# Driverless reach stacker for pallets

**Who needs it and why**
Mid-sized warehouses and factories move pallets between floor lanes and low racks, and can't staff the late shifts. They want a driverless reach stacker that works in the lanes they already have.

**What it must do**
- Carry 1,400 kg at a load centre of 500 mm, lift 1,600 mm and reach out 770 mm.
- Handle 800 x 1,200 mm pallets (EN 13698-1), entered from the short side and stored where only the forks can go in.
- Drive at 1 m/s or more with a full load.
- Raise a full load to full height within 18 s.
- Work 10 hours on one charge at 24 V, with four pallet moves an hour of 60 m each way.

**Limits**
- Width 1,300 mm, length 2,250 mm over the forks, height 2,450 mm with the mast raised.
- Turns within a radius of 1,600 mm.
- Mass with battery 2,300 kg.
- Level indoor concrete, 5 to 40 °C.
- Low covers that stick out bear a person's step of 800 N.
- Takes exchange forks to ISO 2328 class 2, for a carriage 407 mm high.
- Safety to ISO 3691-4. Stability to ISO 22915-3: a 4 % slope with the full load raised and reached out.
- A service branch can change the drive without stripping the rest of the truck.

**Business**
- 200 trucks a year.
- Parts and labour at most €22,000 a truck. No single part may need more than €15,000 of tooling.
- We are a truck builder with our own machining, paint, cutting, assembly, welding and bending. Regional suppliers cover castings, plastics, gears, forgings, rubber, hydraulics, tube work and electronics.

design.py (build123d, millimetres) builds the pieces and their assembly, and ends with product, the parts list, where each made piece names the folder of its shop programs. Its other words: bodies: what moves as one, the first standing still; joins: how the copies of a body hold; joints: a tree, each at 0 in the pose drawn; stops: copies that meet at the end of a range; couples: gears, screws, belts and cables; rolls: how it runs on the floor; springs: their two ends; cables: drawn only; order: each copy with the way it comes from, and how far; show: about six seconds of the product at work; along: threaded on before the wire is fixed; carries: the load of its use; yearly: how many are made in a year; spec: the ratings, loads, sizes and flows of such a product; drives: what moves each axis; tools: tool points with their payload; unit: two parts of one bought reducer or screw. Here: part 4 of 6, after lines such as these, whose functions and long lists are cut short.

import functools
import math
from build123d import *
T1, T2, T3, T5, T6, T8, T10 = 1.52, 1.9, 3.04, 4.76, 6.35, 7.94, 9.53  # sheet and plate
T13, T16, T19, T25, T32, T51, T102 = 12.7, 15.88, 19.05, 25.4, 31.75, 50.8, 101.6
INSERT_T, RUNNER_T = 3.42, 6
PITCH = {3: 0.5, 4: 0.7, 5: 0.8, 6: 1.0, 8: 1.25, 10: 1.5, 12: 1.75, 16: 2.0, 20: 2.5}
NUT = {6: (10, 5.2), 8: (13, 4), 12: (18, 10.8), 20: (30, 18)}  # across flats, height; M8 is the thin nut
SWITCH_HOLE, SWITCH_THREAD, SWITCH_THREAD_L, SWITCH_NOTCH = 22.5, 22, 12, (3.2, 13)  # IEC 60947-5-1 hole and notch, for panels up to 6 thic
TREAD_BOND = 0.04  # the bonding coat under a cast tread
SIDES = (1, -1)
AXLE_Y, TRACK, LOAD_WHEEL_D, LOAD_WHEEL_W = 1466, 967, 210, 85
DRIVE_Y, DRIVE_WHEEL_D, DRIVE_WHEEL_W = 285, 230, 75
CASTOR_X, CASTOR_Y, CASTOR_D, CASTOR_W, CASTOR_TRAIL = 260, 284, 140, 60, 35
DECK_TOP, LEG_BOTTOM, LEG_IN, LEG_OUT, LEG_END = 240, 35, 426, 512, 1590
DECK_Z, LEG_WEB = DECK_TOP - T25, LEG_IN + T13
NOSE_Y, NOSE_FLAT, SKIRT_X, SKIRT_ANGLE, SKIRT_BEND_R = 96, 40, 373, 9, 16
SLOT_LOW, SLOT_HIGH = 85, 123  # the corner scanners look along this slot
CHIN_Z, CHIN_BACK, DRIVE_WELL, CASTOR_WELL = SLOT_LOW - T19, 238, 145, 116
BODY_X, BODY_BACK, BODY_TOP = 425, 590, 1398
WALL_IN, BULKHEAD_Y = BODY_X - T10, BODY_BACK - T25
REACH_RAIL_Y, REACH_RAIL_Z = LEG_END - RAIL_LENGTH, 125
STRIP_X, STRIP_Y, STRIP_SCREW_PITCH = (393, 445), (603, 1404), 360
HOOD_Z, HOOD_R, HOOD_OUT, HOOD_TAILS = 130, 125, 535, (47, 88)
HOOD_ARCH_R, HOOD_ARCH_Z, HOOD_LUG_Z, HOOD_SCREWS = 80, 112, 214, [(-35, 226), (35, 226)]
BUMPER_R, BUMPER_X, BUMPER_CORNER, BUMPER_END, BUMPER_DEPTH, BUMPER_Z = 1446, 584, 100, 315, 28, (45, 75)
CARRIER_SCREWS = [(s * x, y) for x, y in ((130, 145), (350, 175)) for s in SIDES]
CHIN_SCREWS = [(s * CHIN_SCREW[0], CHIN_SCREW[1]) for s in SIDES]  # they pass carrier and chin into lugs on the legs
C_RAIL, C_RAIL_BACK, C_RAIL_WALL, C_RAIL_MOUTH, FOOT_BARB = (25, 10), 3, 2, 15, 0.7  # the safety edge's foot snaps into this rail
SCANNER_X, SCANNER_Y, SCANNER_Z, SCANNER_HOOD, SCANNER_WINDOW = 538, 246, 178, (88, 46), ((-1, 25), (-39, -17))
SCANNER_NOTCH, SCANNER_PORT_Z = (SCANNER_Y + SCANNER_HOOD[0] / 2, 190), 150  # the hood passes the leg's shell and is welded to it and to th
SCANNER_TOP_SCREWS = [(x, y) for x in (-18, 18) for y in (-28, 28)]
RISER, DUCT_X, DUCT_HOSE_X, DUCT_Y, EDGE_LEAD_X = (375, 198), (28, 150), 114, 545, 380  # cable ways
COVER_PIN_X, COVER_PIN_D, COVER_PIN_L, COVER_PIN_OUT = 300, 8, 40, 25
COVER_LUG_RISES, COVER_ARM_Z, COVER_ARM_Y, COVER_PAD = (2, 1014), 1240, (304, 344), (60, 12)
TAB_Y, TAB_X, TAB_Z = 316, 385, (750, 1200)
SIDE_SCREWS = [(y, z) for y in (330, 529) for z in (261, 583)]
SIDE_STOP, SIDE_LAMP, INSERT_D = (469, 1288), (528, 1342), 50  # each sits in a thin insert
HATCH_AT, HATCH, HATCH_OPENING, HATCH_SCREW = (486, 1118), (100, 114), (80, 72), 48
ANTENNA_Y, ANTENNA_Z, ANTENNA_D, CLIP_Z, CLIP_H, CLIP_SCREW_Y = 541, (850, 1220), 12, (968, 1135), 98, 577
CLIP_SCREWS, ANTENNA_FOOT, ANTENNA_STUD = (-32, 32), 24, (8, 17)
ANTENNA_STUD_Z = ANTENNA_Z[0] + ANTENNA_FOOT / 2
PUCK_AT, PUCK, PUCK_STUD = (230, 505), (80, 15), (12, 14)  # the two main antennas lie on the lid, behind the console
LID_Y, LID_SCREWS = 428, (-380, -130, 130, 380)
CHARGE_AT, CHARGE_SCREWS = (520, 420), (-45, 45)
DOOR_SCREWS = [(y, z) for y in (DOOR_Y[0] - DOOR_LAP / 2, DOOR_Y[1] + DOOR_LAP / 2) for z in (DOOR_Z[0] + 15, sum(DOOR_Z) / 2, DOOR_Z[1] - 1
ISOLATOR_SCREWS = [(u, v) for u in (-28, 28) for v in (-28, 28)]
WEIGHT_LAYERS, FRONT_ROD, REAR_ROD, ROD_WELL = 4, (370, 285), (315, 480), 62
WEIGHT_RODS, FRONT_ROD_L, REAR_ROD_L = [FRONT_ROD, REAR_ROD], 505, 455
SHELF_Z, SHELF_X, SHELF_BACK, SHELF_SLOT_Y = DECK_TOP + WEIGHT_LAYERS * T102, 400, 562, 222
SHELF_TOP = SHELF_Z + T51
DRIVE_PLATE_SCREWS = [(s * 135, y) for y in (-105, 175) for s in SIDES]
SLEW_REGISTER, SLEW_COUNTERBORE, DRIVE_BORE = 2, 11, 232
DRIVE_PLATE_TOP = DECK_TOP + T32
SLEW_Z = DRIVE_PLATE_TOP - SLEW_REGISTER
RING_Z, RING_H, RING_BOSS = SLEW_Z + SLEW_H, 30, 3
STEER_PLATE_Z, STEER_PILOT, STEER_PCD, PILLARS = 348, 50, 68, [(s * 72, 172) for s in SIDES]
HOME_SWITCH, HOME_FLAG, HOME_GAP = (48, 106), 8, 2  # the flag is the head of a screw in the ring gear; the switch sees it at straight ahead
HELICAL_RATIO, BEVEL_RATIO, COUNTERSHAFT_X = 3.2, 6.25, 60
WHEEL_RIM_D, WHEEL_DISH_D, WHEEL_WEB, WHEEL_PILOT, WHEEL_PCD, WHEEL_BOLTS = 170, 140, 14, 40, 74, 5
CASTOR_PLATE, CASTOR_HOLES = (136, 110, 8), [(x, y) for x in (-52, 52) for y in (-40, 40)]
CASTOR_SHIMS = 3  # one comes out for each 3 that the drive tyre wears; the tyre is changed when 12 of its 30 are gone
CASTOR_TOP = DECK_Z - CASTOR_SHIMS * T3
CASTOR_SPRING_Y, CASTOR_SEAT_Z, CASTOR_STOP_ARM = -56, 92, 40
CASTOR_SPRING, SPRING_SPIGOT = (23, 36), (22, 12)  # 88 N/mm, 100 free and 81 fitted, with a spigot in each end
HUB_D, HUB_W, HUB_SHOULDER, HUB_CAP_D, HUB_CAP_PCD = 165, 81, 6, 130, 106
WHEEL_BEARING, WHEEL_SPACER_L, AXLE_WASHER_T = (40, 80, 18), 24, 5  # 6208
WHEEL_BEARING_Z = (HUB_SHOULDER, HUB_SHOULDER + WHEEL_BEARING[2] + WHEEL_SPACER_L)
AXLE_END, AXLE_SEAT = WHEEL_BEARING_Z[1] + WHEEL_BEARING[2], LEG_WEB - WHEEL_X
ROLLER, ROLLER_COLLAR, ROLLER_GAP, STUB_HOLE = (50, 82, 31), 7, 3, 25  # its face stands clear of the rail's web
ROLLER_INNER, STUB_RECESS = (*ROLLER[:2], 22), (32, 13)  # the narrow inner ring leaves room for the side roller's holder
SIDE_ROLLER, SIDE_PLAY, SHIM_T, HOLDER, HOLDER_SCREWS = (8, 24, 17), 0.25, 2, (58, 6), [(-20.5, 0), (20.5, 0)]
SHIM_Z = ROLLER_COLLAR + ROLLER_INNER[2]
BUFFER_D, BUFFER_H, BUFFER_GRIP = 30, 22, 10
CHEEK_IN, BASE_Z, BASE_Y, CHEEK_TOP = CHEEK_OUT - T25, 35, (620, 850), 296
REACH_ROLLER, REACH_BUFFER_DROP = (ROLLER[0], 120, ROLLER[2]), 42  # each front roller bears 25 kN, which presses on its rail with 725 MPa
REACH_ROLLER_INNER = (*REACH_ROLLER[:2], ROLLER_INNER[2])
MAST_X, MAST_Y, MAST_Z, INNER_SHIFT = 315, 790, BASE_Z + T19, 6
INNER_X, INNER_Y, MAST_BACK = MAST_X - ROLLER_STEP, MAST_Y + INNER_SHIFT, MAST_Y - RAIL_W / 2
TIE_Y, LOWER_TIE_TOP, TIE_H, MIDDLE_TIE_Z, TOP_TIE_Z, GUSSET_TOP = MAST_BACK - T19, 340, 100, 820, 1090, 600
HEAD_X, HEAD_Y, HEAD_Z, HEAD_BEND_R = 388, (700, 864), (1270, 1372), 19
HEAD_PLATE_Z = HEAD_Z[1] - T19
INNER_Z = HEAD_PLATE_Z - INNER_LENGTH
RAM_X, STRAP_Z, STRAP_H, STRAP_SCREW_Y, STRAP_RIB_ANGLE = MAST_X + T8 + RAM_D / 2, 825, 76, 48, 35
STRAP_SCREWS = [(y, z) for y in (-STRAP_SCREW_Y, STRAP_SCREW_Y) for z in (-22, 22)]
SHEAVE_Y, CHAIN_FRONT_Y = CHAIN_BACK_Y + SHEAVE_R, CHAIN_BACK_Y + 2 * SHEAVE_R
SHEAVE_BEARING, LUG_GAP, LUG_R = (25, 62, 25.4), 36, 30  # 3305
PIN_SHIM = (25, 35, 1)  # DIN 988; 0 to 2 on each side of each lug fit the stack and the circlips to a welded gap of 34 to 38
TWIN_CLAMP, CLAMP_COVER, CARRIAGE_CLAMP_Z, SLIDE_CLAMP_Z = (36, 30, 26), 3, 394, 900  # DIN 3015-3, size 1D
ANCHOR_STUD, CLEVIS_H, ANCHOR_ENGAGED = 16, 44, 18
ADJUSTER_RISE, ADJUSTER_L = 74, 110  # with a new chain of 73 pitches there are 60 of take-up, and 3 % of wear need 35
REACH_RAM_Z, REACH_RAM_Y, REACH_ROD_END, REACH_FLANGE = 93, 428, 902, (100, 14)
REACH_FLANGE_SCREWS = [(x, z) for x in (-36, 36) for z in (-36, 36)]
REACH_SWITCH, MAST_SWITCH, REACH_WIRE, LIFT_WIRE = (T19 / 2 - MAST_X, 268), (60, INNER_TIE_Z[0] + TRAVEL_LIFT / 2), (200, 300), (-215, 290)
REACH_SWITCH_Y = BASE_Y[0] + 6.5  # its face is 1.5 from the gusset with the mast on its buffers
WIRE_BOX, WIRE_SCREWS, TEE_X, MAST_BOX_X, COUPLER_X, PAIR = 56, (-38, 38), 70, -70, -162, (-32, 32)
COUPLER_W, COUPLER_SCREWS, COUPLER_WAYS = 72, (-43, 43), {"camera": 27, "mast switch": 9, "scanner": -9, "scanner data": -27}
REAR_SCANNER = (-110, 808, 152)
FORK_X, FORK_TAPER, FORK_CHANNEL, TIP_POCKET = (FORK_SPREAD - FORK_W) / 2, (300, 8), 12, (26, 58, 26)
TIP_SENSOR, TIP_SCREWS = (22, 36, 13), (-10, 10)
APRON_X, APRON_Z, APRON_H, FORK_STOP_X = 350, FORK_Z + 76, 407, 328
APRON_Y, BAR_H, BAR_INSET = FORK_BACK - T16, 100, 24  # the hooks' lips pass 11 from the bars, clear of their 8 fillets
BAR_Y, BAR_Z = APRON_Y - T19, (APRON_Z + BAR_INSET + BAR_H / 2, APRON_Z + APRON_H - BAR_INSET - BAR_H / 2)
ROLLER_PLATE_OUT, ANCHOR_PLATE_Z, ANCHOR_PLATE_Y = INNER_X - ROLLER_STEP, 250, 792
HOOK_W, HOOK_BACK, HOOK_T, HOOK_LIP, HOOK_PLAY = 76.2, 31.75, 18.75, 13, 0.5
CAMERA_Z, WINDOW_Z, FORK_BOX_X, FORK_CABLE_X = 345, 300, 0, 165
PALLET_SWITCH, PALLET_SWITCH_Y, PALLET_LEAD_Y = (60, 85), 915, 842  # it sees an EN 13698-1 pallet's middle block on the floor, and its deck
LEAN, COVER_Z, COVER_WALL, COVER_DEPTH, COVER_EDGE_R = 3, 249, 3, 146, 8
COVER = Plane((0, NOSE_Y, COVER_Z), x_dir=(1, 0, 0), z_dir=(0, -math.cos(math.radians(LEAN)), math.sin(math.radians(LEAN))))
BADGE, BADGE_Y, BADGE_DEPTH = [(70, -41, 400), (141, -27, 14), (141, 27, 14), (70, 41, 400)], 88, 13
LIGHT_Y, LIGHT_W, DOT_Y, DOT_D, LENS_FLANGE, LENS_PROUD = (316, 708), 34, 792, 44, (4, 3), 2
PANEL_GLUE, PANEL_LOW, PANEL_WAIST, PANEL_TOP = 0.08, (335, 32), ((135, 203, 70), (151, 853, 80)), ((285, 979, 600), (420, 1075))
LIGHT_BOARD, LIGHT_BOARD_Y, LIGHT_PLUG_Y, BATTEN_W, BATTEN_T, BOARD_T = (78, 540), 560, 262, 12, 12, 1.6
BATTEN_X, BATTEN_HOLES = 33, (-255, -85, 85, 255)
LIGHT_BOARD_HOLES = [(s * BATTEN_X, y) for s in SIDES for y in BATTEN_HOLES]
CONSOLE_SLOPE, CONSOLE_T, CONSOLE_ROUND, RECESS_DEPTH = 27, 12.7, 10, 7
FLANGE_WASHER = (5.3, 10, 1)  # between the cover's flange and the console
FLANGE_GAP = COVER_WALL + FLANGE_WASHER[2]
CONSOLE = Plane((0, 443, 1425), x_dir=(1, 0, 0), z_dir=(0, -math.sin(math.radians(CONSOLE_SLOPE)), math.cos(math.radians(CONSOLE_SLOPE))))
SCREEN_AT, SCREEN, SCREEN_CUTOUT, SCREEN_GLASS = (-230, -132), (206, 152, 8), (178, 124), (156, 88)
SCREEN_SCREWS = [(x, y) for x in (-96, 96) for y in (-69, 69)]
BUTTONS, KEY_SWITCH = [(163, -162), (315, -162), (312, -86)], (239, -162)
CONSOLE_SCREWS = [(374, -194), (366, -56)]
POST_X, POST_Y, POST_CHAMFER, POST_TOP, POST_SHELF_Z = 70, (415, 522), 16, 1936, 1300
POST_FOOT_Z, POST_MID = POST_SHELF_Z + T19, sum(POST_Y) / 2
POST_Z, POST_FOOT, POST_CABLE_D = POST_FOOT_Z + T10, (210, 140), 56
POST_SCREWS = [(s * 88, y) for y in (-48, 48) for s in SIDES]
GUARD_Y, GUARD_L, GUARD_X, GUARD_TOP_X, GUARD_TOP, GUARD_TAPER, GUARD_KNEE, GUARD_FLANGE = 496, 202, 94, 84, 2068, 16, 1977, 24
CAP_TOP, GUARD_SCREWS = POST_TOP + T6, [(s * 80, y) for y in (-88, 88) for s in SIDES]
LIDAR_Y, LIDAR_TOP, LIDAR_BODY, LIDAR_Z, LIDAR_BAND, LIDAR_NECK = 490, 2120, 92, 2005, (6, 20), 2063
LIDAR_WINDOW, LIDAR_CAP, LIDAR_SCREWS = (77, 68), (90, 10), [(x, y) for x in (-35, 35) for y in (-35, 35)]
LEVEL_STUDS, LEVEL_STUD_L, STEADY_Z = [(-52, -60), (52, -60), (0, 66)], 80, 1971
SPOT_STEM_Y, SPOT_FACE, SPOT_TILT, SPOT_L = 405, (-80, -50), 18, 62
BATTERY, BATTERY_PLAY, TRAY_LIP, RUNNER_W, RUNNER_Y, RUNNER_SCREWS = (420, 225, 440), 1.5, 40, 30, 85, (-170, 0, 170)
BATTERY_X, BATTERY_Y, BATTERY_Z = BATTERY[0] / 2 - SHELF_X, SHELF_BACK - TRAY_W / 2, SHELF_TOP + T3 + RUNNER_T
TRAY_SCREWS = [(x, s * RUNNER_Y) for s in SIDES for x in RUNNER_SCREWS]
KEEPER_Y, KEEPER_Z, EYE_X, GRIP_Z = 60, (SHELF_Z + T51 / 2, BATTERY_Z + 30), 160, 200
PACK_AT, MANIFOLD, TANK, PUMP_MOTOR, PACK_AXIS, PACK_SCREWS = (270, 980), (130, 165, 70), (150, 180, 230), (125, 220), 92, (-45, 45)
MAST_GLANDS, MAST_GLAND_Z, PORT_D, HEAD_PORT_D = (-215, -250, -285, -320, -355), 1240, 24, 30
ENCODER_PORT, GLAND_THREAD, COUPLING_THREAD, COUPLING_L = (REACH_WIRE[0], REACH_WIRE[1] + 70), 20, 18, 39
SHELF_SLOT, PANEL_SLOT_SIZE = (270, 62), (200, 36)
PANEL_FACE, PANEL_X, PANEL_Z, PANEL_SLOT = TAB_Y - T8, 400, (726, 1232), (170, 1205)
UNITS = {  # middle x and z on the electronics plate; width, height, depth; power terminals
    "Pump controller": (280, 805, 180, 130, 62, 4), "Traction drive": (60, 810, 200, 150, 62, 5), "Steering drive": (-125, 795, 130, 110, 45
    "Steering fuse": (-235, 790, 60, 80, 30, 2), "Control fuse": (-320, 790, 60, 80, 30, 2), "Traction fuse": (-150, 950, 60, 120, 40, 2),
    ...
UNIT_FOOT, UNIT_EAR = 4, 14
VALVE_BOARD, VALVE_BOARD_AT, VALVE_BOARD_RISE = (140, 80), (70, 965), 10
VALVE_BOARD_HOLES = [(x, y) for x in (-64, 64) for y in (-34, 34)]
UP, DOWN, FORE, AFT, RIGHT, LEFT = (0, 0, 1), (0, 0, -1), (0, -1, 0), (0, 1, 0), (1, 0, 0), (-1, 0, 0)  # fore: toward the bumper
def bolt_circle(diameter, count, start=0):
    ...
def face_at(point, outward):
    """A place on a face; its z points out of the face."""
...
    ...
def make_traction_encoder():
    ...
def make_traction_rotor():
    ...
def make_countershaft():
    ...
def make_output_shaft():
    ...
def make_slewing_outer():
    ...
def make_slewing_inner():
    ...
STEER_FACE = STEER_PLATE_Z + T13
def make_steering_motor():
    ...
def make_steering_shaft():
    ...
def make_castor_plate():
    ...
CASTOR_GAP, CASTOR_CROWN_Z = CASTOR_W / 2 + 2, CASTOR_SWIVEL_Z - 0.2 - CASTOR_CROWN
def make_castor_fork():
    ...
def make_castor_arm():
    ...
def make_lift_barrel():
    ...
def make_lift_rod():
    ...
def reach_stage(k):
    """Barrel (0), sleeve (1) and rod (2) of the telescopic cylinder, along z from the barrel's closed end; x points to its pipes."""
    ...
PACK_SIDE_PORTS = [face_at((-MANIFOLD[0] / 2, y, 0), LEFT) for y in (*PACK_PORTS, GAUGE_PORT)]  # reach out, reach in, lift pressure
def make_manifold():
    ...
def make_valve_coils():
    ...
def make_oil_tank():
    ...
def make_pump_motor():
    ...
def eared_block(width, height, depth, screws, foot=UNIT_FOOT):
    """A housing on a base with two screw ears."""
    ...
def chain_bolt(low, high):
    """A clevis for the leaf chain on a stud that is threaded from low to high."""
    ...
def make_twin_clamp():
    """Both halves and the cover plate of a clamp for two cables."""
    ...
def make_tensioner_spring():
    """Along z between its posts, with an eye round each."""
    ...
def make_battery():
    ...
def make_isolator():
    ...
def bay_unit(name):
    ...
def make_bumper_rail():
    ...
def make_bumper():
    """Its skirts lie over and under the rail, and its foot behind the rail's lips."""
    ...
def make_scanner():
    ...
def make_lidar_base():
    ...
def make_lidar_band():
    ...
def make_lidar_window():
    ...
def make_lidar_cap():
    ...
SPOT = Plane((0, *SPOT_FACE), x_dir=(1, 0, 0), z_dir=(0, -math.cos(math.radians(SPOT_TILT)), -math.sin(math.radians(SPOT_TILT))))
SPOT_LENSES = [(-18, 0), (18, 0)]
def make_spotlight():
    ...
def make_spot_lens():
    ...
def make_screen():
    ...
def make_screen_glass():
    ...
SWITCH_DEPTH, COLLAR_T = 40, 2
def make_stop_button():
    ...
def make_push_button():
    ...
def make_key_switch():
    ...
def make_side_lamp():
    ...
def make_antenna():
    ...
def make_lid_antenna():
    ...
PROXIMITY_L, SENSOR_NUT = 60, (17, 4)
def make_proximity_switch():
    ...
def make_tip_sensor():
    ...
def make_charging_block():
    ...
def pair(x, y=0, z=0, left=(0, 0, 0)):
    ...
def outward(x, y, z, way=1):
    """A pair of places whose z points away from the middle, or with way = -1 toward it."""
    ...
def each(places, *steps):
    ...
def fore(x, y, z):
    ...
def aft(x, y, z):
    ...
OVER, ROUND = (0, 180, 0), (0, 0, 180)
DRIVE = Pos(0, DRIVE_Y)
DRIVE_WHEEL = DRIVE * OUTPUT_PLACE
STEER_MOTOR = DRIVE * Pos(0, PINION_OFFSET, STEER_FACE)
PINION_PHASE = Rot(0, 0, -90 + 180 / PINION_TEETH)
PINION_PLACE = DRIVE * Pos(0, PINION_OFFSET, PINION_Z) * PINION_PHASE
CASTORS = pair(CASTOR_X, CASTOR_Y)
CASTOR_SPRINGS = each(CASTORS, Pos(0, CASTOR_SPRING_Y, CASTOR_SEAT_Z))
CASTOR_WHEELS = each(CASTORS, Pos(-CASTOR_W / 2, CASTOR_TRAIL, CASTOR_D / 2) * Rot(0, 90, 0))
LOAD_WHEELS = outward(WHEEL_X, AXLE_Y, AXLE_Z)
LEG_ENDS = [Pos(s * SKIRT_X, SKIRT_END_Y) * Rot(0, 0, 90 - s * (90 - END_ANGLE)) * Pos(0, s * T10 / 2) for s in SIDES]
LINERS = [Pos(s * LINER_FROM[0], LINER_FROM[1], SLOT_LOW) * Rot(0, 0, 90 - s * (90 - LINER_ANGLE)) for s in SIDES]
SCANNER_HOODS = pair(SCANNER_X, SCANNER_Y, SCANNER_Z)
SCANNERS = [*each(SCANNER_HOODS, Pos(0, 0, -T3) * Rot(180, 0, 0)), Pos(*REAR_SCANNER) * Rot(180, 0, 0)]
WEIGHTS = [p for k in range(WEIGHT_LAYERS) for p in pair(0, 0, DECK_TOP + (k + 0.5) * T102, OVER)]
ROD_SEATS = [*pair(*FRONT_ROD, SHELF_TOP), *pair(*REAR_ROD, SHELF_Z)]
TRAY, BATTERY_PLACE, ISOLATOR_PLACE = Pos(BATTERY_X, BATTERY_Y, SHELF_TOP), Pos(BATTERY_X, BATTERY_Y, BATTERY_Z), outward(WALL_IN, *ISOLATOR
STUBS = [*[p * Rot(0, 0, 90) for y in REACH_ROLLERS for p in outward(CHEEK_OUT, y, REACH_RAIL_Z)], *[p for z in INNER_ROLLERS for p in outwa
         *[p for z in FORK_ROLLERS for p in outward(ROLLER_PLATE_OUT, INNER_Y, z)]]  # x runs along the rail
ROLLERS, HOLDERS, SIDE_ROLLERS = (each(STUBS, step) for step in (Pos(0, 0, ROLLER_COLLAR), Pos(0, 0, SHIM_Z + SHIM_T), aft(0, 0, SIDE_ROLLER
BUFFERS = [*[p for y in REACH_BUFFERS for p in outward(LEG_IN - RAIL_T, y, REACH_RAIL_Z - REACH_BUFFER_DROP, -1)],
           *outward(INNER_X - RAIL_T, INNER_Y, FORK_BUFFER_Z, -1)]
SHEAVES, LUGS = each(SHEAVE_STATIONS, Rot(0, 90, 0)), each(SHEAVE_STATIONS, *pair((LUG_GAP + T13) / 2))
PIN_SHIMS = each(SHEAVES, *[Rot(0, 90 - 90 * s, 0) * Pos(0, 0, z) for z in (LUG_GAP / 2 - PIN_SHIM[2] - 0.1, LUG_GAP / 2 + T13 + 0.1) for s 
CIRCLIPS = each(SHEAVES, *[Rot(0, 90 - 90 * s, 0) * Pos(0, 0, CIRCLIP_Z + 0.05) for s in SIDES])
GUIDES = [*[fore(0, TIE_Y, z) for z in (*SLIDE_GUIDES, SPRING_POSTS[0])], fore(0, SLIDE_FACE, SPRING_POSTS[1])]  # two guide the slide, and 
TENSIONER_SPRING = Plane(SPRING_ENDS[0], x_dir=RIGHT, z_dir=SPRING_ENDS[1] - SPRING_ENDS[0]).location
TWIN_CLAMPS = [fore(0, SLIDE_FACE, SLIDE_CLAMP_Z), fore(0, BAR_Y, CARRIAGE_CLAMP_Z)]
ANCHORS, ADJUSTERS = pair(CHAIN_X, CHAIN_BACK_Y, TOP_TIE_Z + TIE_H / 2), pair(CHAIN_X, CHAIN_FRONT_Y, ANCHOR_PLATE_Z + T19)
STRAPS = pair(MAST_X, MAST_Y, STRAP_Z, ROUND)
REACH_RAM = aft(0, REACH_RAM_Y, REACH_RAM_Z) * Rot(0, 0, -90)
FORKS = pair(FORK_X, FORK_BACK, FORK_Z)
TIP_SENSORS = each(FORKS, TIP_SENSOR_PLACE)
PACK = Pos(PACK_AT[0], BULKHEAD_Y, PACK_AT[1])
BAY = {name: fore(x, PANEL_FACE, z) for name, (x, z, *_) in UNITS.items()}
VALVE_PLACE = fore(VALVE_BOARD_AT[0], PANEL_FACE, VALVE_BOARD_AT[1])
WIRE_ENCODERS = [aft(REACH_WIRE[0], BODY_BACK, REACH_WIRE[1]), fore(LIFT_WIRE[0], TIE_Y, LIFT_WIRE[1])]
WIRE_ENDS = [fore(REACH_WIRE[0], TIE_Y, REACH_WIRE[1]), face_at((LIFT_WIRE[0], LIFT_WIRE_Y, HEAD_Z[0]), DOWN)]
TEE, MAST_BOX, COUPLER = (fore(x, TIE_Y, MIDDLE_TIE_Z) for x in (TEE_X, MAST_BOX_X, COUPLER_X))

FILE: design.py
FORK_BOX, CAMERA, BOX = Pos(FORK_BOX_X, CHAIN_FRONT_Y, ANCHOR_PLATE_Z + T19), fore(0, APRON_Y, CAMERA_Z), (48, 44, 36)
PROXIMITY = [DRIVE * Pos(*HOME_SWITCH, RING_Z + RING_H + HOME_FLAG + HOME_GAP), fore(REACH_SWITCH[0], REACH_SWITCH_Y, REACH_SWITCH[1]),
             fore(MAST_SWITCH[0], MAST_BACK + INNER_SHIFT - 2, MAST_SWITCH[1])]
PALLET_SENSOR = fore(PALLET_SWITCH[0], PALLET_SWITCH_Y, PALLET_SWITCH[1])
SENSOR_NUTS = [DRIVE * Pos(*HOME_SWITCH, STEER_PLATE_Z + T13), aft(REACH_SWITCH[0], BODY_BACK, REACH_SWITCH[1]), fore(MAST_SWITCH[0], TIE_Y, MAST_SWITCH[1]),
               fore(PALLET_SWITCH[0], APRON_Y, PALLET_SWITCH[1])]
CHARGER = Pos(-BODY_X - T19, *CHARGE_AT) * Rot(90, 0, 0) * Rot(0, -90, 0)
PUCKS = pair(*PUCK_AT, BODY_TOP + T2)
NOSE, DESK = COVER.location, CONSOLE.location
DESK_FLOOR, LIGHT_PLACE = DESK * Pos(0, 0, -RECESS_DEPTH), NOSE * Pos(0, LIGHT_BOARD_Y, -COVER_WALL - BATTEN_T - BOARD_T)
DESK_SCREWS = [(s * x, y) for x, y in CONSOLE_SCREWS for s in SIDES]
STOPS, LAMPS = [NOSE * NICHE_FLOOR.location, *outward(BODY_X, *SIDE_STOP)], outward(BODY_X, *SIDE_LAMP)
DESK_SWITCHES = each([DESK_FLOOR], *at(BUTTONS + [KEY_SWITCH]))
SWITCH_NUT_T = 5
SWITCH_NUTS = [p * Pos(0, 0, -wall - SWITCH_NUT_T) for places, wall in ((STOPS[:1], COVER_WALL), (STOPS[1:] + LAMPS, INSERT_T), (DESK_SWITCHES, CONSOLE_T - RECESS_DEPTH))
               for p in places]
GROMMETS = [aft(ENCODER_PORT[0], BODY_BACK, ENCODER_PORT[1]), *pair(*RISER, DECK_TOP)]
SHORT_GROMMETS = outward(LEG_IN, SCANNER_Y, SCANNER_PORT_Z, -1) + outward(WALL_IN, DUCT_Y, CHARGE_AT[1], -1)[1:]
LIDAR, SPOTLIGHT = Pos(0, LIDAR_Y, LIDAR_Z), Pos(0, SPOT_STEM_Y, POST_TOP)
STUDS = [(x, LIDAR_Y + y) for x, y in LEVEL_STUDS]
LEVEL_NUTS = [p for z in (STEADY_Z + T5, LIDAR_Z - T5 - NUT[6][1], LIDAR_Z) for p in at(STUDS, z)]

# Screws are class 8.8 or better. Those that go into metal are set with medium threadlocker.
CAP, BUTTON, SUNK = "ISO4762", "ISO7380", "ISO10642"
SCREWS = {  # standard, size, length, places
    "Carrier screw": (BUTTON, 8, 30, at(CARRIER_SCREWS, CHIN_Z - T16, DOWN)),
    "Chin screw": (BUTTON, 8, 50, at(CHIN_SCREWS, CHIN_Z - T16, DOWN)),
    "Nose screw": (CAP, 10, 40, at(NOSE_SCREWS, DECK_TOP)),
    "Bumper rail screw": (BUTTON, 5, 12, c_rail_screws(BUMPER_DEPTH - C_RAIL_BACK)),
    "Castor screw": (CAP, 10, 30, each(CASTORS, *at(CASTOR_HOLES, CASTOR_TOP - CASTOR_PLATE[2], DOWN))),
    "Drive plate screw": (CAP, 12, 50, each([DRIVE], *at(DRIVE_PLATE_SCREWS, DRIVE_PLATE_TOP))),
    "Slewing screw": (CAP, 10, 45, each([DRIVE], *at(SLEW_OUTER_HOLES, RING_Z - SLEW_COUNTERBORE))),
    "Ring gear screw": (CAP, 10, 80, each([DRIVE], *at(SLEW_INNER_HOLES, RING_Z + RING_H))),
    "Home flag screw": (CAP, HOME_FLAG, 12, [DRIVE * Pos(*HOME_SWITCH, RING_Z + RING_H)]),
    "Pillar screw": (CAP, 10, 110, each([DRIVE], *at(PILLARS, STEER_FACE))),
    "Steering motor screw": (CAP, 6, 25, each([STEER_MOTOR], *at(STEER_MOTOR_HOLES, -T13, DOWN))),
    "Pinion screw": (CAP, 6, 16, each([PINION_PLACE], *at([(0, 0)], -2, DOWN))),
    "Drive wheel screw": (CAP, 10, 30, each([DRIVE_WHEEL], *at(bolt_circle(WHEEL_PCD, WHEEL_BOLTS), -WHEEL_WEB / 2, DOWN))),
    "Axle screw": (CAP, 10, 25, each(LOAD_WHEELS, Pos(0, 0, AXLE_END + AXLE_WASHER_T))),
    "Hub cap screw": (SUNK, 5, 16, each(LOAD_WHEELS, *at(bolt_circle(HUB_CAP_PCD, 3), HUB_W + 6))),
    "Hood screw": (CAP, 8, 25, [p for y, z in HOOD_SCREWS for p in outward(LEG_IN, AXLE_Y + y, z, -1)]),
    "Rail cover screw": (SUNK, 5, 12, at([(s * (LEG_IN + T13 / 2), y) for s in SIDES for y in STRIP_SCREWS], DECK_TOP + T5)),
    "Buffer screw": (CAP, 10, 25, each(BUFFERS, Pos(0, 0, BUFFER_GRIP))),
    "Holder screw": (SUNK, 4, 16, each(HOLDERS, *at(HOLDER_SCREWS, HOLDER[1]))),
    "Reach flange screw": (CAP, 10, 35, [aft(x, BODY_BACK + REACH_FLANGE[1], REACH_RAM_Z + z) for x, z in REACH_FLANGE_SCREWS]),
    "Reach rod screw": (SUNK, 12, 40, [aft(0, REACH_ROD_END + ROD_BUSH_END, REACH_RAM_Z)]),
    "Guide screw": (CAP, 6, 16, each(GUIDES, Pos(0, 0, GUIDE_BUSH_L))),
    "Twin clamp screw": (CAP, 6, 35, each(TWIN_CLAMPS, Pos(0, 0, TWIN_CLAMP[2] + CLAMP_COVER))),
    "Lift rod screw": (SUNK, 12, 40, pair(RAM_X, MAST_Y, HEAD_Z[1])),
    "Strap screw": (CAP, 6, 12, [p for y, z in STRAP_SCREWS for p in outward(MAST_X + T3, MAST_Y + y, STRAP_Z + z)]),
    "Fork stop screw": (CAP, 8, 12, pair(FORK_STOP_X, APRON_Y + T16 / 2, APRON_Z + APRON_H)),
    "Fork lock screw": (CAP, 8, 40, pair(FORK_X, APRON_Y + T16 / 2, APRON_Z + APRON_H + HOOK_T)),
    "Tip sensor screw": (CAP, 4, 20, each(TIP_SENSORS, *at([(0, y) for y in TIP_SCREWS], TIP_SENSOR[2] - 4))),
    "Weight rod": ("ROD", 20, FRONT_ROD_L, pair(*FRONT_ROD, DECK_Z + 2 + FRONT_ROD_L)),
    "Rear weight rod": ("ROD", 20, REAR_ROD_L, pair(*REAR_ROD, DECK_Z + 2 + REAR_ROD_L)),
    "Tray screw": (SUNK, 6, 20, each([TRAY], *at(TRAY_SCREWS, T3 + RUNNER_T))),
    "Battery screw": (CAP, 8, 20, [face_at((-SHELF_X - T6, BATTERY_Y + s * KEEPER_Y, z), LEFT) for z in KEEPER_Z for s in SIDES]),
    "Door screw": (BUTTON, 5, 10, [face_at((-BODY_X - T2, y, z), LEFT) for y, z in DOOR_SCREWS]),
    "Isolator screw": (BUTTON, 5, 16, each([ISOLATOR_PLACE], *at(ISOLATOR_SCREWS, T10))),
    "Power pack screw": (CAP, 10, 40, [aft(PACK_AT[0] + x, BODY_BACK, PACK_AT[1]) for x in PACK_SCREWS]),
    "Electronics plate screw": (CAP, 8, 16, [fore(s * TAB_X, PANEL_FACE, z) for z in TAB_Z for s in SIDES]),
    "Unit screw": (CAP, 5, 10, [p for name in UNITS for p in each([BAY[name]], *at(unit_screws(name), UNIT_FOOT))]),
    "Valve board screw": (CAP, 3, 6, each([VALVE_PLACE], *at(VALVE_BOARD_HOLES, VALVE_BOARD_RISE + BOARD_T))),

    "Light board screw": (CAP, 3, 10, each([LIGHT_PLACE], *at(LIGHT_BOARD_HOLES, 0, DOWN))),
    "Reach encoder screw": (CAP, 5, 12, each(WIRE_ENCODERS[:1], *at([(x, 0) for x in WIRE_SCREWS], UNIT_FOOT))),
    "Mast fitting screw": (CAP, 5, 12, each(WIRE_ENCODERS[1:], *at([(x, 0) for x in WIRE_SCREWS], UNIT_FOOT))
                           + each([TEE, MAST_BOX], *at([(x, 0) for x in PAIR], UNIT_FOOT)) + each([COUPLER], *at([(x, 0) for x in COUPLER_SCREWS], UNIT_FOOT))),
    "Carriage fitting screw": (CAP, 5, 12, each([FORK_BOX], *at([(x, 0) for x in PAIR], UNIT_FOOT)) + each([CAMERA], *at([(s * 68, 0) for s in SIDES], UNIT_FOOT))),
    "Post screw": (CAP, 10, 25, at([(x, POST_MID + y) for x, y in POST_SCREWS], POST_Z)),
    "Guard screw": (SUNK, 5, 16, at([(x, GUARD_Y + y) for x, y in GUARD_SCREWS], POST_TOP, DOWN)),
    "Spotlight screw": (CAP, 6, 16, [Pos(0, SPOT_STEM_Y, CAP_TOP)]),
    "Levelling stud": ("ROD", 6, LEVEL_STUD_L, at(STUDS, POST_TOP + LEVEL_STUD_L - 0.5)),
    "Lidar screw": (CAP, 5, 12, each([LIDAR], *at(LIDAR_SCREWS, -T5, DOWN))),
    "Scanner screw": (BUTTON, 5, 10, each(SCANNER_HOODS, *at(SCANNER_TOP_SCREWS))),
    "Rear scanner screw": (CAP, 5, 16, each([Pos(*REAR_SCANNER)], *at(SCANNER_TOP_SCREWS, T10))),
    "Lid screw": (BUTTON, 5, 10, at([(x, BULKHEAD_Y + T25 / 2) for x in LID_SCREWS], BODY_TOP + T2)),
    "Hatch screw": (BUTTON, 5, 10, [face_at((BODY_X + T2, HATCH_AT[0], HATCH_AT[1] + s * HATCH_SCREW), RIGHT) for s in SIDES]),
    "Clip screw": (BUTTON, 5, 10, [face_at((BODY_X + T2, CLIP_SCREW_Y, z + dz), RIGHT) for z in CLIP_Z for dz in CLIP_SCREWS]),
    "Side plate screw": (SUNK, 10, 30, [p for y, z in SIDE_SCREWS for p in outward(BODY_X + T19, y, z)]),
    "Charging block screw": (CAP, 6, 25, each([CHARGER], *at([(0, z) for z in CHARGE_SCREWS], 12))),
    "Console screw": (SUNK, 5, 16, each([DESK_FLOOR], *at(DESK_SCREWS))),
    "Screen screw": (CAP, 3, 10, each([DESK * Pos(*SCREEN_AT)], *at(SCREEN_SCREWS, -CONSOLE_T, DOWN))),
}


def copies(places, piece):
    return [place * piece for place in places]


def screws(name):
    standard, size, length, places = SCREWS[name]
    return copies(places, {CAP: cap_screw, BUTTON: button_screw, SUNK: sunk_screw}.get(standard, rod)(size, length))


if __name__ == "__main__":
    assembly = Compound(children=[
        Pos(0, 0, DECK_Z) * make_deck(),  # Deck-1
        Pos(0, BULKHEAD_Y) * make_bulkhead(),  # Bulkhead-1
        Pos(BODY_X - T10 / 2, 0) * make_side_wall(),  # Side wall-1
        Pos(T10 / 2 - BODY_X, 0) * make_side_wall_left(),  # Side wall left-1
        *copies(STOPS[1:] + LAMPS, make_switch_insert()),  # Switch insert
        *copies(pair(0, 0, COVER_ARM_Z + T10 / 2, OVER), make_cover_arm()),  # Cover arm
        Pos() * make_skirt(),  # Skirt-1
        *copies(LEG_ENDS, make_leg_end()),  # Leg end
        Pos(0, 0, CHIN_Z) * make_chin_plate(),  # Chin plate-1
        *copies(NOSE_LUGS, make_nose_lug()),  # Nose lug
        *copies(pair(0, 0, SLOT_LOW + T19 / 2, OVER), make_chin_lug()),  # Chin lug
        *copies(LINERS, make_slot_liner()),  # Slot liner
        *copies(pair(LEG_IN + T13 / 2), make_leg_plate()),  # Leg plate
        Pos() * make_leg_shell_right(),  # Leg shell right-1
        Pos() * make_leg_shell_left(),  # Leg shell left-1
        *copies(pair((LEG_WEB + LEG_OUT - T6) / 2, 0, LEG_BOTTOM + 4), make_leg_sole()),  # Leg sole
        *copies([Pos(LEG_IN, REACH_RAIL_Y, REACH_RAIL_Z), Pos(-LEG_IN, LEG_END, REACH_RAIL_Z) * Rot(*ROUND)], make_reach_rail()),  # Reach rail
        *copies(pair(LEG_IN + T13 / 2, sum(STRIP_Y) / 2, DECK_TOP, ROUND), make_rail_cover()),  # Rail cover
        *copies(pair(0, 0, CHIN_Z + 1.5 * T10, OVER), make_scanner_guard()),  # Scanner guard
        *copies(pair(0, 0, CHIN_Z + T10 / 2, OVER), make_guard_block()),  # Guard block
        *copies([p for z in TAB_Z for p in pair(TAB_X, TAB_Y, z, OVER)], make_plate_tab()),  # Plate tab
        *copies(each([DESK], *pair(0, 0, -CONSOLE_T - FLANGE_GAP - T5 / 2, OVER)), make_console_bracket()),  # Console bracket
        Pos(0, POST_MID, POST_SHELF_Z) * make_post_shelf(),  # Post shelf-1
        *copies(GROMMETS, grommet(PORT_D, T25)),  # Grommet
        *copies(SHORT_GROMMETS, grommet(PORT_D, T13)),  # Short grommet
        *copies([aft(x, BODY_BACK, MAST_GLAND_Z) for x in MAST_GLANDS], make_cable_gland()),  # Cable gland
        *copies(WEIGHTS[:2], make_base_weight()),  # Base weight
        *copies(WEIGHTS[2:], make_counterweight()),  # Counterweight
        Pos(0, 0, SHELF_Z) * make_battery_shelf(),  # Battery shelf-1
        Pos(0, SHELF_SLOT_Y, SHELF_TOP) * edging(*SHELF_SLOT, T51),  # Shelf edging-1
        *copies(ROD_SEATS, ring(21, 37, 3)),  # Weight washer
        *copies(each(ROD_SEATS, Pos(0, 0, 3)), nut(20)),  # Weight nut
        TRAY * make_battery_tray(),  # Battery tray-1
        *copies(each([TRAY], *at([(0, s * RUNNER_Y) for s in SIDES], T3)), make_battery_runner()),  # Battery runner
        Pos() * make_bumper_carrier(),  # Bumper carrier-1
        Pos() * make_bumper_rail(),  # Bumper rail-1
        Pos() * make_bumper(),  # Bumper-1
        SCANNER_HOODS[0] * make_scanner_hood(),  # Scanner hood-1
        SCANNER_HOODS[1] * make_scanner_hood_left(),  # Scanner hood left-1
        *copies(SCANNERS, make_scanner()),  # Scanner
        *copies(LOAD_WHEELS, make_load_axle()),  # Load axle
        *copies(LOAD_WHEELS, make_load_hub()),  # Load hub
        *copies(LOAD_WHEELS, ring(HUB_D + TREAD_BOND, LOAD_WHEEL_D, LOAD_WHEEL_W, 6)),  # Load tyre
        *copies(each(LOAD_WHEELS, *[Pos(0, 0, z) for z in WHEEL_BEARING_Z]), race(WHEEL_BEARING, False)),  # Wheel bearing inner
        *copies(each(LOAD_WHEELS, *[Pos(0, 0, z) for z in WHEEL_BEARING_Z]), race(WHEEL_BEARING, True)),  # Wheel bearing outer
        *copies(each(LOAD_WHEELS, Pos(0, 0, HUB_SHOULDER + WHEEL_BEARING[2])), make_wheel_spacer()),  # Wheel spacer
        *copies(each(LOAD_WHEELS, Pos(0, 0, AXLE_END)), make_axle_washer()),  # Axle washer
        *copies(LOAD_WHEELS, make_hub_cap()),  # Hub cap
        *copies(pair(LEG_WEB + HOOD_W / 2, AXLE_Y), make_hood_band()),  # Hood band
        *copies(pair(HOOD_OUT - T5 / 2, AXLE_Y), make_hood_cheek()),  # Hood cheek
        *copies(pair(LEG_WEB + T13 / 2, AXLE_Y), make_hood_lug()),  # Hood lug
        *copies(each(CASTORS, *[Pos(0, 0, DECK_Z - (k + 1) * T3) for k in range(CASTOR_SHIMS)]), make_castor_shim()),  # Castor shim
        *copies(each(CASTORS, Pos(0, 0, CASTOR_TOP)), make_castor_plate()),  # Castor plate
        *copies(CASTORS, make_castor_fork()),  # Castor fork
        *copies(CASTORS, make_castor_arm()),  # Castor arm
        *copies(CASTOR_SPRINGS, ring(*CASTOR_SPRING, CASTOR_CROWN_Z - CASTOR_SEAT_Z)),  # Castor spring
        *copies(CASTOR_WHEELS, ring(20.1, CASTOR_D, CASTOR_W, 5)),  # Castor wheel
        DRIVE * Pos(0, 0, DECK_TOP) * make_drive_plate(),  # Drive plate-1
        DRIVE * Pos(0, 0, SLEW_Z) * make_slewing_outer(),  # Slewing outer-1
        DRIVE * Pos(0, 0, SLEW_Z) * make_slewing_inner(),  # Slewing inner-1
        DRIVE * Pos(0, 0, RING_Z) * make_ring_gear(),  # Ring gear-1
        DRIVE * make_gear_case(),  # Gear case-1
        DRIVE * make_traction_stator(),  # Traction stator-1
        DRIVE * make_traction_rotor(),  # Traction rotor-1
        DRIVE * make_traction_brake(),  # Traction brake-1
        DRIVE * make_traction_encoder(),  # Traction encoder-1
        DRIVE * Pos(COUNTERSHAFT_X, 0) * make_countershaft(),  # Countershaft-1
        DRIVE_WHEEL * make_output_shaft(),  # Output shaft-1
        DRIVE_WHEEL * make_drive_hub(),  # Drive hub-1
        DRIVE_WHEEL * Pos(0, 0, -DRIVE_WHEEL_W / 2) * ring(WHEEL_RIM_D + TREAD_BOND, DRIVE_WHEEL_D, DRIVE_WHEEL_W, 6),  # Drive tyre-1
        *copies(each([DRIVE], *at(PILLARS, DRIVE_PLATE_TOP)), make_pillar()),  # Pillar
        DRIVE * Pos(0, 0, STEER_PLATE_Z) * make_steering_plate(),  # Steering plate-1
        STEER_MOTOR * make_steering_motor(),  # Steering motor-1
        STEER_MOTOR * PINION_PHASE * make_steering_shaft(),  # Steering shaft-1
        PINION_PLACE * make_pinion(),  # Pinion-1
        PINION_PLACE * Pos(0, 0, -2) * ring(6.4, 22, 2),  # Pinion washer-1
        *copies(PROXIMITY, make_proximity_switch()),  # Proximity switch
        REACH_RAM * reach_stage(0),  # Reach barrel-1
        REACH_RAM * reach_stage(1),  # Reach sleeve-1
        REACH_RAM * reach_stage(2),  # Reach rod-1
        aft(0, REACH_ROD_END, REACH_RAM_Z) * make_rod_bush(),  # Rod bush-1
        *copies(BUFFERS, make_buffer()),  # Buffer
        *copies(STUBS, make_roller_stub()),  # Roller stub
        *copies(ROLLERS[:4], race(REACH_ROLLER_INNER, False)),  # Reach roller inner
        *copies(ROLLERS[:4], race(REACH_ROLLER, True)),  # Reach roller
        *copies(ROLLERS[4:], race(ROLLER_INNER, False)),  # Roller inner
        *copies(ROLLERS[4:], race(ROLLER, True)),  # Roller
        *copies(each(STUBS, Pos(0, 0, SHIM_Z)), make_roller_shim()),  # Roller shim
        *copies(HOLDERS, make_side_roller_holder()),  # Side roller holder
        *copies(each(SIDE_ROLLERS, Pos(0, 0, -SIDE_ROLLER[2] / 2)), ring(SIDE_ROLLER[0] + 0.1, *SIDE_ROLLER[1:], 0.5)),  # Side roller
        Pos(0, 0, BASE_Z) * make_carriage_base(),  # Carriage base-1
        *copies(pair(CHEEK_IN + T25 / 2), make_carriage_cheek()),  # Carriage cheek
        Pos(0, REACH_ROD_END) * make_rod_bracket(),  # Rod bracket-1
        Pos(*REAR_SCANNER) * make_scanner_shelf(),  # Scanner shelf-1
        *copies(pair(MAST_X, MAST_Y, MAST_Z, ROUND), make_outer_rail()),  # Outer rail
        Pos(0, TIE_Y) * make_lower_tie(),  # Lower tie-1
        Pos(0, TIE_Y, MIDDLE_TIE_Z) * make_middle_tie(),  # Middle tie-1
        Pos(0, TIE_Y, TOP_TIE_Z) * make_top_tie(),  # Top tie-1
        Pos(0, TIE_Y) * make_tensioner_slide(),  # Tensioner slide-1
        *copies(GUIDES, make_guide_bush()),  # Guide bush
        TENSIONER_SPRING * make_tensioner_spring(),  # Tensioner spring-1
        *copies(TWIN_CLAMPS, make_twin_clamp()),  # Twin clamp
        *copies(pair(MAST_X - T19 / 2), make_mast_gusset()),  # Mast gusset
        *copies(pair(RAM_X, MAST_Y, CHEEK_TOP, ROUND), make_ram_seat()),  # Ram seat
        *copies(STRAPS, make_ram_pad()),  # Ram pad
        *copies(STRAPS, make_ram_strap()),  # Ram strap
        *copies(each(STRAPS, Pos(), Rot(180, 0, 0)), make_strap_rib()),  # Strap rib
        *copies(pair(RAM_X, MAST_Y), make_lift_barrel()),  # Lift barrel
        *copies(pair(RAM_X, MAST_Y), make_lift_rod()),  # Lift rod
        Pos(INNER_X, INNER_Y, INNER_Z) * make_inner_rail_right(),  # Inner rail right-1
        Pos(-INNER_X, INNER_Y, INNER_Z) * make_inner_rail_left(),  # Inner rail left-1
        Pos(0, MAST_BACK + INNER_SHIFT) * make_inner_tie(),  # Inner tie-1
        Pos(0, 0, HEAD_PLATE_Z) * make_mast_head_plate(),  # Mast head plate-1
        Pos(0, 0, HEAD_Z[0]) * make_mast_head_band(),  # Mast head band-1
        *copies(LUGS[:4], make_sheave_lug()),  # Sheave lug
        *copies(LUGS[4:], make_pulley_lug()),  # Pulley lug
        *copies(SHEAVES[:2], make_sheave()),  # Sheave
        SHEAVES[2] * make_cable_pulley(),  # Cable pulley-1
        *copies(each(SHEAVES, Pos(0, 0, -SHEAVE_BEARING[2] / 2)), race(SHEAVE_BEARING, False)),  # Sheave bearing inner
        *copies(each(SHEAVES, Pos(0, 0, -SHEAVE_BEARING[2] / 2)), race(SHEAVE_BEARING, True)),  # Sheave bearing outer
        *copies(each(SHEAVES, Pos(0, 0, SHEAVE_BEARING[2] / 2), Pos(0, 0, -SHEAVE_BEARING[2] / 2 - SHEAVE_SPACER_L)), make_sheave_spacer()),  # Sheave spacer
        *copies(SHEAVES, make_sheave_pin()),  # Sheave pin
        *copies(PIN_SHIMS, ring(PIN_SHIM[0] + 0.1, *PIN_SHIM[1:])),  # Pin shim
        *copies(CIRCLIPS, make_circlip()),  # Circlip
        *copies(ANCHORS, chain_bolt(-ANCHOR_ENGAGED, ANCHOR_STUD)),  # Chain anchor
        *copies(ADJUSTERS, chain_bolt(ADJUSTER_RISE - ADJUSTER_L, ADJUSTER_RISE)),  # Chain adjuster
        *copies(ANCHORS + ADJUSTERS + each(ADJUSTERS, Pos(0, 0, -T19 - NUT[12][1])), nut(12)),  # Anchor nut
        Pos(0, APRON_Y) * make_apron(),  # Apron-1
        Pos(0, BAR_Y) * make_carriage_bar(),  # Carriage bar-1
        Pos(0, BAR_Y) * make_top_carriage_bar(),  # Top carriage bar-1
        *copies(pair(ROLLER_PLATE_OUT - T19 / 2), make_roller_plate()),  # Roller plate
        Pos(0, 0, ANCHOR_PLATE_Z) * make_anchor_plate(),  # Anchor plate-1
        *copies(FORKS, make_fork()),  # Fork
        *copies(TIP_SENSORS, make_tip_sensor()),  # Tip sensor
        PALLET_SENSOR * make_proximity_switch(),  # Pallet sensor-1
        *copies(SENSOR_NUTS, nut(12, SENSOR_NUT)),  # Sensor nut
        CAMERA * eared_block(118, 50, 28, (-68, 68)),  # Pallet camera-1
        *copies([MAST_BOX, FORK_BOX], eared_block(*BOX, PAIR)),  # Junction box
        COUPLER * eared_block(COUPLER_W, *BOX[1:], COUPLER_SCREWS),  # Coupler block-1
        TEE * eared_block(*BOX, PAIR),  # Hose tee-1
        *copies(WIRE_ENCODERS, eared_block(WIRE_BOX, WIRE_BOX, WIRE_BOX, WIRE_SCREWS)),  # Draw-wire encoder
        *copies(WIRE_ENDS, make_wire_end()),  # Wire end
        PACK * make_manifold(),  # Manifold-1
        *copies([aft(PACK_AT[0], BULKHEAD_Y, PACK_AT[1]), *each([PACK], *PACK_SIDE_PORTS[:2])], make_hose_coupling()),  # Hose coupling
        PACK * PACK_SIDE_PORTS[2] * make_pressure_sensor(),  # Pressure sensor-1
        PACK * make_valve_coils(),  # Valve coils-1
        PACK * make_oil_tank(),  # Oil tank-1
        PACK * make_pump_motor(),  # Pump motor-1
        BATTERY_PLACE * make_battery(),  # Battery-1
        Pos(-SHELF_X, BATTERY_Y) * make_battery_keeper(),  # Battery keeper-1
        Pos(-BODY_X, 0) * make_battery_door(),  # Battery door-1
        ISOLATOR_PLACE * make_isolator(),  # Isolator-1
        CHARGER * make_charging_block(),  # Charging block-1
        Pos(0, PANEL_FACE) * make_electronics_plate(),  # Electronics plate-1
        *copies([aft(s * PANEL_SLOT[0], TAB_Y, PANEL_SLOT[1]) for s in SIDES], edging(*PANEL_SLOT_SIZE, T8)),  # Plate edging
        BAY["Pump controller"] * bay_unit("Pump controller"),  # Pump controller-1
        BAY["Traction drive"] * bay_unit("Traction drive"),  # Traction drive-1
        BAY["Steering drive"] * bay_unit("Steering drive"),  # Steering drive-1
        *copies([BAY["Contactor"], BAY["Second contactor"]], bay_unit("Contactor")),  # Contactor
        BAY["Main fuse"] * bay_unit("Main fuse"),  # Main fuse-1
        BAY["Pump fuse"] * bay_unit("Pump fuse"),  # Pump fuse-1
        BAY["Traction fuse"] * bay_unit("Traction fuse"),  # Traction fuse-1
        BAY["Steering fuse"] * bay_unit("Steering fuse"),  # Steering fuse-1
        BAY["Control fuse"] * bay_unit("Control fuse"),  # Control fuse-1
        BAY["Converter"] * bay_unit("Converter"),  # Converter-1
        BAY["Robot controller"] * bay_unit("Robot controller"),  # Robot controller-1
        BAY["Network switch"] * bay_unit("Network switch"),  # Network switch-1
        BAY["Safety relay"] * bay_unit("Safety relay"),  # Safety relay-1
        BAY["Sounder"] * bay_unit("Sounder"),  # Sounder-1
        BAY["Brake relay"] * bay_unit("Brake relay"),  # Brake relay-1
        BAY["Branch breaker"] * bay_unit("Branch breaker"),  # Branch breaker-1
        *copies(each([VALVE_PLACE], *at(VALVE_BOARD_HOLES)), make_board_standoff()),  # Board standoff
        VALVE_PLACE * Pos(0, 0, VALVE_BOARD_RISE) * make_valve_board(),  # Valve board-1
        Pos(0, POST_MID, POST_FOOT_Z) * make_post_foot(),  # Post foot-1

        Pos(0, POST_MID, POST_Z) * make_post_front(),  # Post front-1
        Pos(0, POST_Y[1], POST_Z) * make_post_back(),  # Post back-1
        Pos(0, POST_MID, POST_Z) * make_post_collar(),  # Post collar-1
        Pos(0, GUARD_Y, POST_TOP) * make_post_cap(),  # Post cap-1
        *copies(at(STUDS, CAP_TOP), make_level_spacer()),  # Level spacer
        Pos(0, LIDAR_Y, STEADY_Z) * make_steady_plate(),  # Steady plate-1
        Pos(0, POST_MID, STEADY_Z + T5) * grommet(HEAD_PORT_D, T5),  # Head grommet-1
        LIDAR * Pos(0, 0, -T5) * make_lidar_plate(),  # Lidar plate-1
        *copies(LEVEL_NUTS, nut(6)),  # Level nut
        LIDAR * make_lidar_base(),  # Lidar base-1
        LIDAR * Pos(0, 0, LIDAR_BAND[0]) * make_lidar_band(),  # Lidar status ring-1
        Pos(0, LIDAR_Y, LIDAR_NECK) * make_lidar_window(),  # Lidar window-1
        Pos(0, LIDAR_Y, LIDAR_TOP - LIDAR_CAP[1]) * make_lidar_cap(),  # Lidar cap-1
        Pos(0, GUARD_Y, CAP_TOP) * make_head_guard(),  # Head guard-1
        *copies(at([(x, GUARD_Y + y) for x, y in GUARD_SCREWS], CAP_TOP + T3), make_guard_nut()),  # Guard nut
        SPOTLIGHT * make_spotlight(),  # Spotlight-1
        *copies(each([SPOTLIGHT * SPOT.location], *at(SPOT_LENSES, -5)), make_spot_lens()),  # Spotlight lens
        NOSE * make_front_cover(),  # Front cover-1
        NOSE * make_corner_panel_right(),  # Corner panel right-1
        NOSE * make_corner_panel_left(),  # Corner panel left-1
        NOSE * Pos(0, BADGE_Y, PANEL_GLUE - BADGE_DEPTH) * make_badge(),  # Badge-1
        NOSE * Pos(0, sum(LIGHT_Y) / 2, -COVER_WALL) * make_strip_lens(),  # Strip lens-1
        NOSE * Pos(0, DOT_Y, -COVER_WALL) * make_dot_lens(),  # Dot lens-1
        *copies(each([LIGHT_PLACE], *pair(BATTEN_X, 0, BOARD_T)), make_board_batten()),  # Board batten
        LIGHT_PLACE * make_light_board(),  # Light board-1
        *copies(COVER_LUGS, make_cover_lug()),  # Cover lug
        *copies(each(at(COVER_PINS[:2], DECK_TOP) + at(COVER_PINS[2:], COVER_ARM_Z + T10), Pos(0, 0, COVER_PIN_OUT - COVER_PIN_L)), make_cover_pin()),  # Cover pin
        Pos(0, NOSE_Y, DECK_TOP) * make_cover_pad(),  # Cover pad-1
        DESK * make_console(),  # Console-1
        *copies(each([DESK], *at(DESK_SCREWS[2:], -CONSOLE_T - FLANGE_GAP)), make_console_spacer()),  # Console spacer
        *copies(each([DESK], *at(DESK_SCREWS[:2], -CONSOLE_T - FLANGE_WASHER[2])), ring(*FLANGE_WASHER)),  # Flange washer
        DESK_FLOOR * Pos(*SCREEN_AT) * make_screen(),  # Screen-1
        DESK_FLOOR * Pos(SCREEN_AT[0], SCREEN_AT[1] + 6, SCREEN[2] - 1.5) * make_screen_glass(),  # Screen glass-1
        *copies(DESK_SWITCHES[:-1], make_push_button()),  # Push button
        DESK_SWITCHES[-1] * make_key_switch(),  # Key switch-1
        *copies(STOPS, ring(SWITCH_HOLE, 56, COLLAR_T)),  # Stop collar
        *copies(each(STOPS, Pos(0, 0, COLLAR_T)), make_stop_button()),  # Stop button
        *copies(LAMPS, make_side_lamp()),  # Side lamp
        *copies(SWITCH_NUTS, ring(SWITCH_THREAD, 30, SWITCH_NUT_T)),  # Ring nut
        Pos(0, 0, BODY_TOP) * make_top_lid(),  # Top lid-1
        *copies(PUCKS, make_lid_antenna()),  # Lid antenna
        *copies(each(PUCKS, Pos(0, 0, -T2 - SENSOR_NUT[1])), nut(PUCK_STUD[0], SENSOR_NUT)),  # Lid antenna nut
        Pos(BODY_X, 0) * make_side_plate_right(),  # Side plate right-1
        Pos(-BODY_X, 0) * make_side_plate_left(),  # Side plate left-1
        Pos(BODY_X, *HATCH_AT) * make_hatch(),  # Hatch-1
        Pos(BODY_X + (ANTENNA_D + 1) / 2, ANTENNA_Y, ANTENNA_Z[0]) * make_antenna(),  # Antenna-1
        face_at((WALL_IN, ANTENNA_Y, ANTENNA_STUD_Z), LEFT) * nut(8),  # Antenna nut-1
        *copies([Pos(BODY_X, ANTENNA_Y, z) for z in CLIP_Z], make_antenna_clip()),  # Antenna clip
        *screws("Carrier screw"),  # Carrier screw
        *screws("Chin screw"),  # Chin screw
        *screws("Nose screw"),  # Nose screw
        *screws("Bumper rail screw"),  # Bumper rail screw
        *screws("Castor screw"),  # Castor screw
        *screws("Drive plate screw"),  # Drive plate screw
        *screws("Slewing screw"),  # Slewing screw
        *screws("Ring gear screw"),  # Ring gear screw
        *screws("Home flag screw"),  # Home flag screw
        *screws("Pillar screw"),  # Pillar screw
        *screws("Steering motor screw"),  # Steering motor screw
        *screws("Pinion screw"),  # Pinion screw
        *screws("Drive wheel screw"),  # Drive wheel screw
        *screws("Axle screw"),  # Axle screw
        *screws("Hub cap screw"),  # Hub cap screw
        *screws("Hood screw"),  # Hood screw
        *screws("Rail cover screw"),  # Rail cover screw
        *screws("Buffer screw"),  # Buffer screw
        *screws("Holder screw"),  # Holder screw
        *screws("Reach flange screw"),  # Reach flange screw
        *screws("Reach rod screw"),  # Reach rod screw
        *screws("Guide screw"),  # Guide screw
        *screws("Twin clamp screw"),  # Twin clamp screw
        *screws("Lift rod screw"),  # Lift rod screw
        *screws("Strap screw"),  # Strap screw
        *screws("Fork stop screw"),  # Fork stop screw
        *screws("Fork lock screw"),  # Fork lock screw
        *screws("Tip sensor screw"),  # Tip sensor screw
        *screws("Weight rod"),  # Weight rod
        *screws("Rear weight rod"),  # Rear weight rod
        *screws("Tray screw"),  # Tray screw
        *screws("Battery screw"),  # Battery screw
        *screws("Door screw"),  # Door screw
        *screws("Isolator screw"),  # Isolator screw
        *screws("Power pack screw"),  # Power pack screw
        *screws("Electronics plate screw"),  # Electronics plate screw
        *screws("Unit screw"),  # Unit screw
        *screws("Valve board screw"),  # Valve board screw
        *screws("Light board screw"),  # Light board screw
        *screws("Reach encoder screw"),  # Reach encoder screw
        *screws("Mast fitting screw"),  # Mast fitting screw
        *screws("Carriage fitting screw"),  # Carriage fitting screw
        *screws("Post screw"),  # Post screw
        *screws("Guard screw"),  # Guard screw
        *screws("Spotlight screw"),  # Spotlight screw
        *screws("Levelling stud"),  # Levelling stud
        *screws("Lidar screw"),  # Lidar screw
        *screws("Scanner screw"),  # Scanner screw
        *screws("Rear scanner screw"),  # Rear scanner screw
        *screws("Lid screw"),  # Lid screw
        *screws("Hatch screw"),  # Hatch screw
        *screws("Clip screw"),  # Clip screw
        *screws("Side plate screw"),  # Side plate screw
        *screws("Charging block screw"),  # Charging block screw
        *screws("Console screw"),  # Console screw
        *screws("Screen screw"),  # Screen screw
    ])


# ================================================================ the product
def some(name, *numbers):
    return [f"{name}-{k}" for k in numbers]


def every(name, count=None):
    return some(name, *range(1, 1 + (count or len(SCREWS[name][3]))))


def one(*names):
    return [f"{name}-1" for name in names]


def made(material, finish, *names):
    return {name: {"folder": name.lower().replace(" ", "_"), "material": material, "finish": finish} for name in names}


def bought(what, grams, material, finish, threads=()):
    return {"bought": what, "grams": grams, "material": material, "finish": finish, **({"threads": list(threads)} if threads else {})}


def inside(size, places, depth, pitch=None):
    """Tapped holes of a bought unit, from places on its faces."""
    return [{"male": False, "d": size, "pitch": pitch or PITCH[size], "from": tuple(p.position), "to": tuple((p * Pos(0, 0, -depth)).position)} for p in places]


def outside(size, low, high, pitch=None):
    return [{"male": True, "d": size, "pitch": pitch or PITCH[size], "from": (0, 0, high), "to": (0, 0, low)}]


S355, S235, C45, ALUMINIUM = "structural steel S355", "mild steel S235", "steel C45", "aluminium 5052-H32"
BLACK, PLASTIC, ZINC, STEEL = "#17181a paint", "#151618 plastic", "zinc steel", "steel"
DRIVE_UNIT = "drive unit: 24 V 1.25 kW servo motor on a helical-bevel gearbox 20:1, with a two-output safety encoder (PL d) and a 32 N m spring brake with hand release"
STEER_UNIT = "steering gear motor 24 V 165 W, planetary gearbox 64:1, with a two-output absolute multi-turn safety encoder (PL d)"
REACH_UNIT = "double-acting constant-speed telescopic hydraulic cylinder, two stages, 770 stroke, with sliding transfer pipe"
LIFT_UNIT = "single-acting hydraulic cylinder 40 x 32 x 800 with hose-burst valve"
PACK_UNIT = ("hydraulic power pack 24 V 3 kW: gear pump, check, holding and compensated proportional lowering valves, reach valve with two pilot-operated check valves "
             "and a 4.8 MPa port relief, 5 l tank")
SLEW_UNIT, CASTOR_UNIT = "sealed slewing bearing RU228", "sprung swivel castor 140 x 60, polyurethane, 400 N at the wheel, 25 travel"
ROLLER_UNIT, REACH_ROLLER_UNIT = "sealed mast roller bearing 50 x 82 x 31", "sealed mast roller bearing 50 x 120 x 31"
SIDE_ROLLER_UNIT = "side roller insert 24 x 17 for a combined mast bearing, sealed needle bearing"
LIDAR_UNIT, SPOT_UNIT, SCREEN_UNIT = "navigation lidar 10 W, power over Ethernet", "blue warning spotlight 24 V 6 W", "7 inch touch screen 7 W, power over Ethernet"
SWITCH_THREADS = outside(SWITCH_THREAD, -SWITCH_THREAD_L, 0, 1)
BAY_UNITS = {"Pump controller": ("pump motor controller 24 V 250 A, with safe torque off and a current-controlled valve output", 1800),
             "Traction drive": ("servo drive 24 V 80 A, 200 A peak, with safe torque off and brake output", 2200),
             "Steering drive": ("servo drive 24 V 15 A, 30 A peak, with safe torque off", 700), "Contactor": ("main contactor 24 V 300 A with mirror contact", 800),
             "Main fuse": ("covered fuse holder with 250 A fuse", 200), "Pump fuse": ("covered fuse holder with 200 A fuse", 200),
             "Traction fuse": ("covered fuse holder with 100 A fuse", 200), "Steering fuse": ("fuse holder with 30 A fuse", 60), "Control fuse": ("fuse holder with 20 A fuse", 60),
             "Converter": ("isolated converter 24 V to 24 V 300 W, with enable input", 800),
             "Robot controller": ("robot controller 24 V 30 W with CAN, two-antenna wireless LAN and a service radio", 1400),
             "Network switch": ("Ethernet switch 24 V 5 W, 8 ports, with 60 W of power over Ethernet", 350),
             "Safety relay": ("modular safety controller 24 V, PL e: twelve two-channel inputs, speed and position monitor for two encoders, "
                              "sixteen safe outputs, contact feedback", 900),
             "Brake relay": ("safety relay 24 V with two redundant force-guided contacts, 6 A, and a feedback contact", 200),
             "Branch breaker": ("four-channel current-limiting electronic circuit breaker 24 V, set to 2, 4, 4 and 3 A", 180),
             "Sounder": ("voice sounder 24 V 5 W", 250)}

pieces = {
    **made(S355, BLACK, "Deck", "Bulkhead", "Side wall", "Side wall left", "Leg end", "Chin plate", "Leg plate", "Leg sole", "Reach rail", "Post shelf", "Drive plate",
           "Steering plate", "Carriage base", "Carriage cheek", "Rod bracket", "Outer rail", "Lower tie", "Middle tie", "Top tie", "Mast gusset", "Ram seat",
           "Inner rail right", "Inner rail left", "Inner tie", "Mast head plate", "Mast head band", "Sheave lug", "Apron", "Carriage bar", "Roller plate",
           "Anchor plate", "Load axle", "Roller stub", "Pulley lug", "Top carriage bar"),
    **made(S235, BLACK, "Skirt", "Slot liner", "Leg shell right", "Leg shell left", "Rail cover", "Scanner guard", "Plate tab", "Console bracket", "Counterweight",
           "Battery shelf", "Bumper carrier", "Scanner hood", "Hood band", "Hood cheek", "Hood lug", "Scanner shelf", "Ram pad", "Ram strap", "Post foot", "Post front",
           "Post back", "Post cap", "Steady plate", "Lidar plate", "Head guard", "Top lid", "Side plate right", "Side plate left", "Hatch",
           "Base weight", "Battery tray", "Battery keeper", "Battery door", "Switch insert", "Cover arm", "Scanner hood left", "Strap rib", "Post collar",
           "Nose lug", "Chin lug", "Guard block"),
    **made(S235, ZINC, "Castor shim", "Tensioner slide"),
    **made(C45, ZINC, "Load hub", "Drive hub", "Wheel spacer", "Axle washer", "Pillar", "Sheave", "Sheave spacer", "Rod bush", "Guide bush"),
    **made("acetal (POM)", PLASTIC, "Battery runner"),
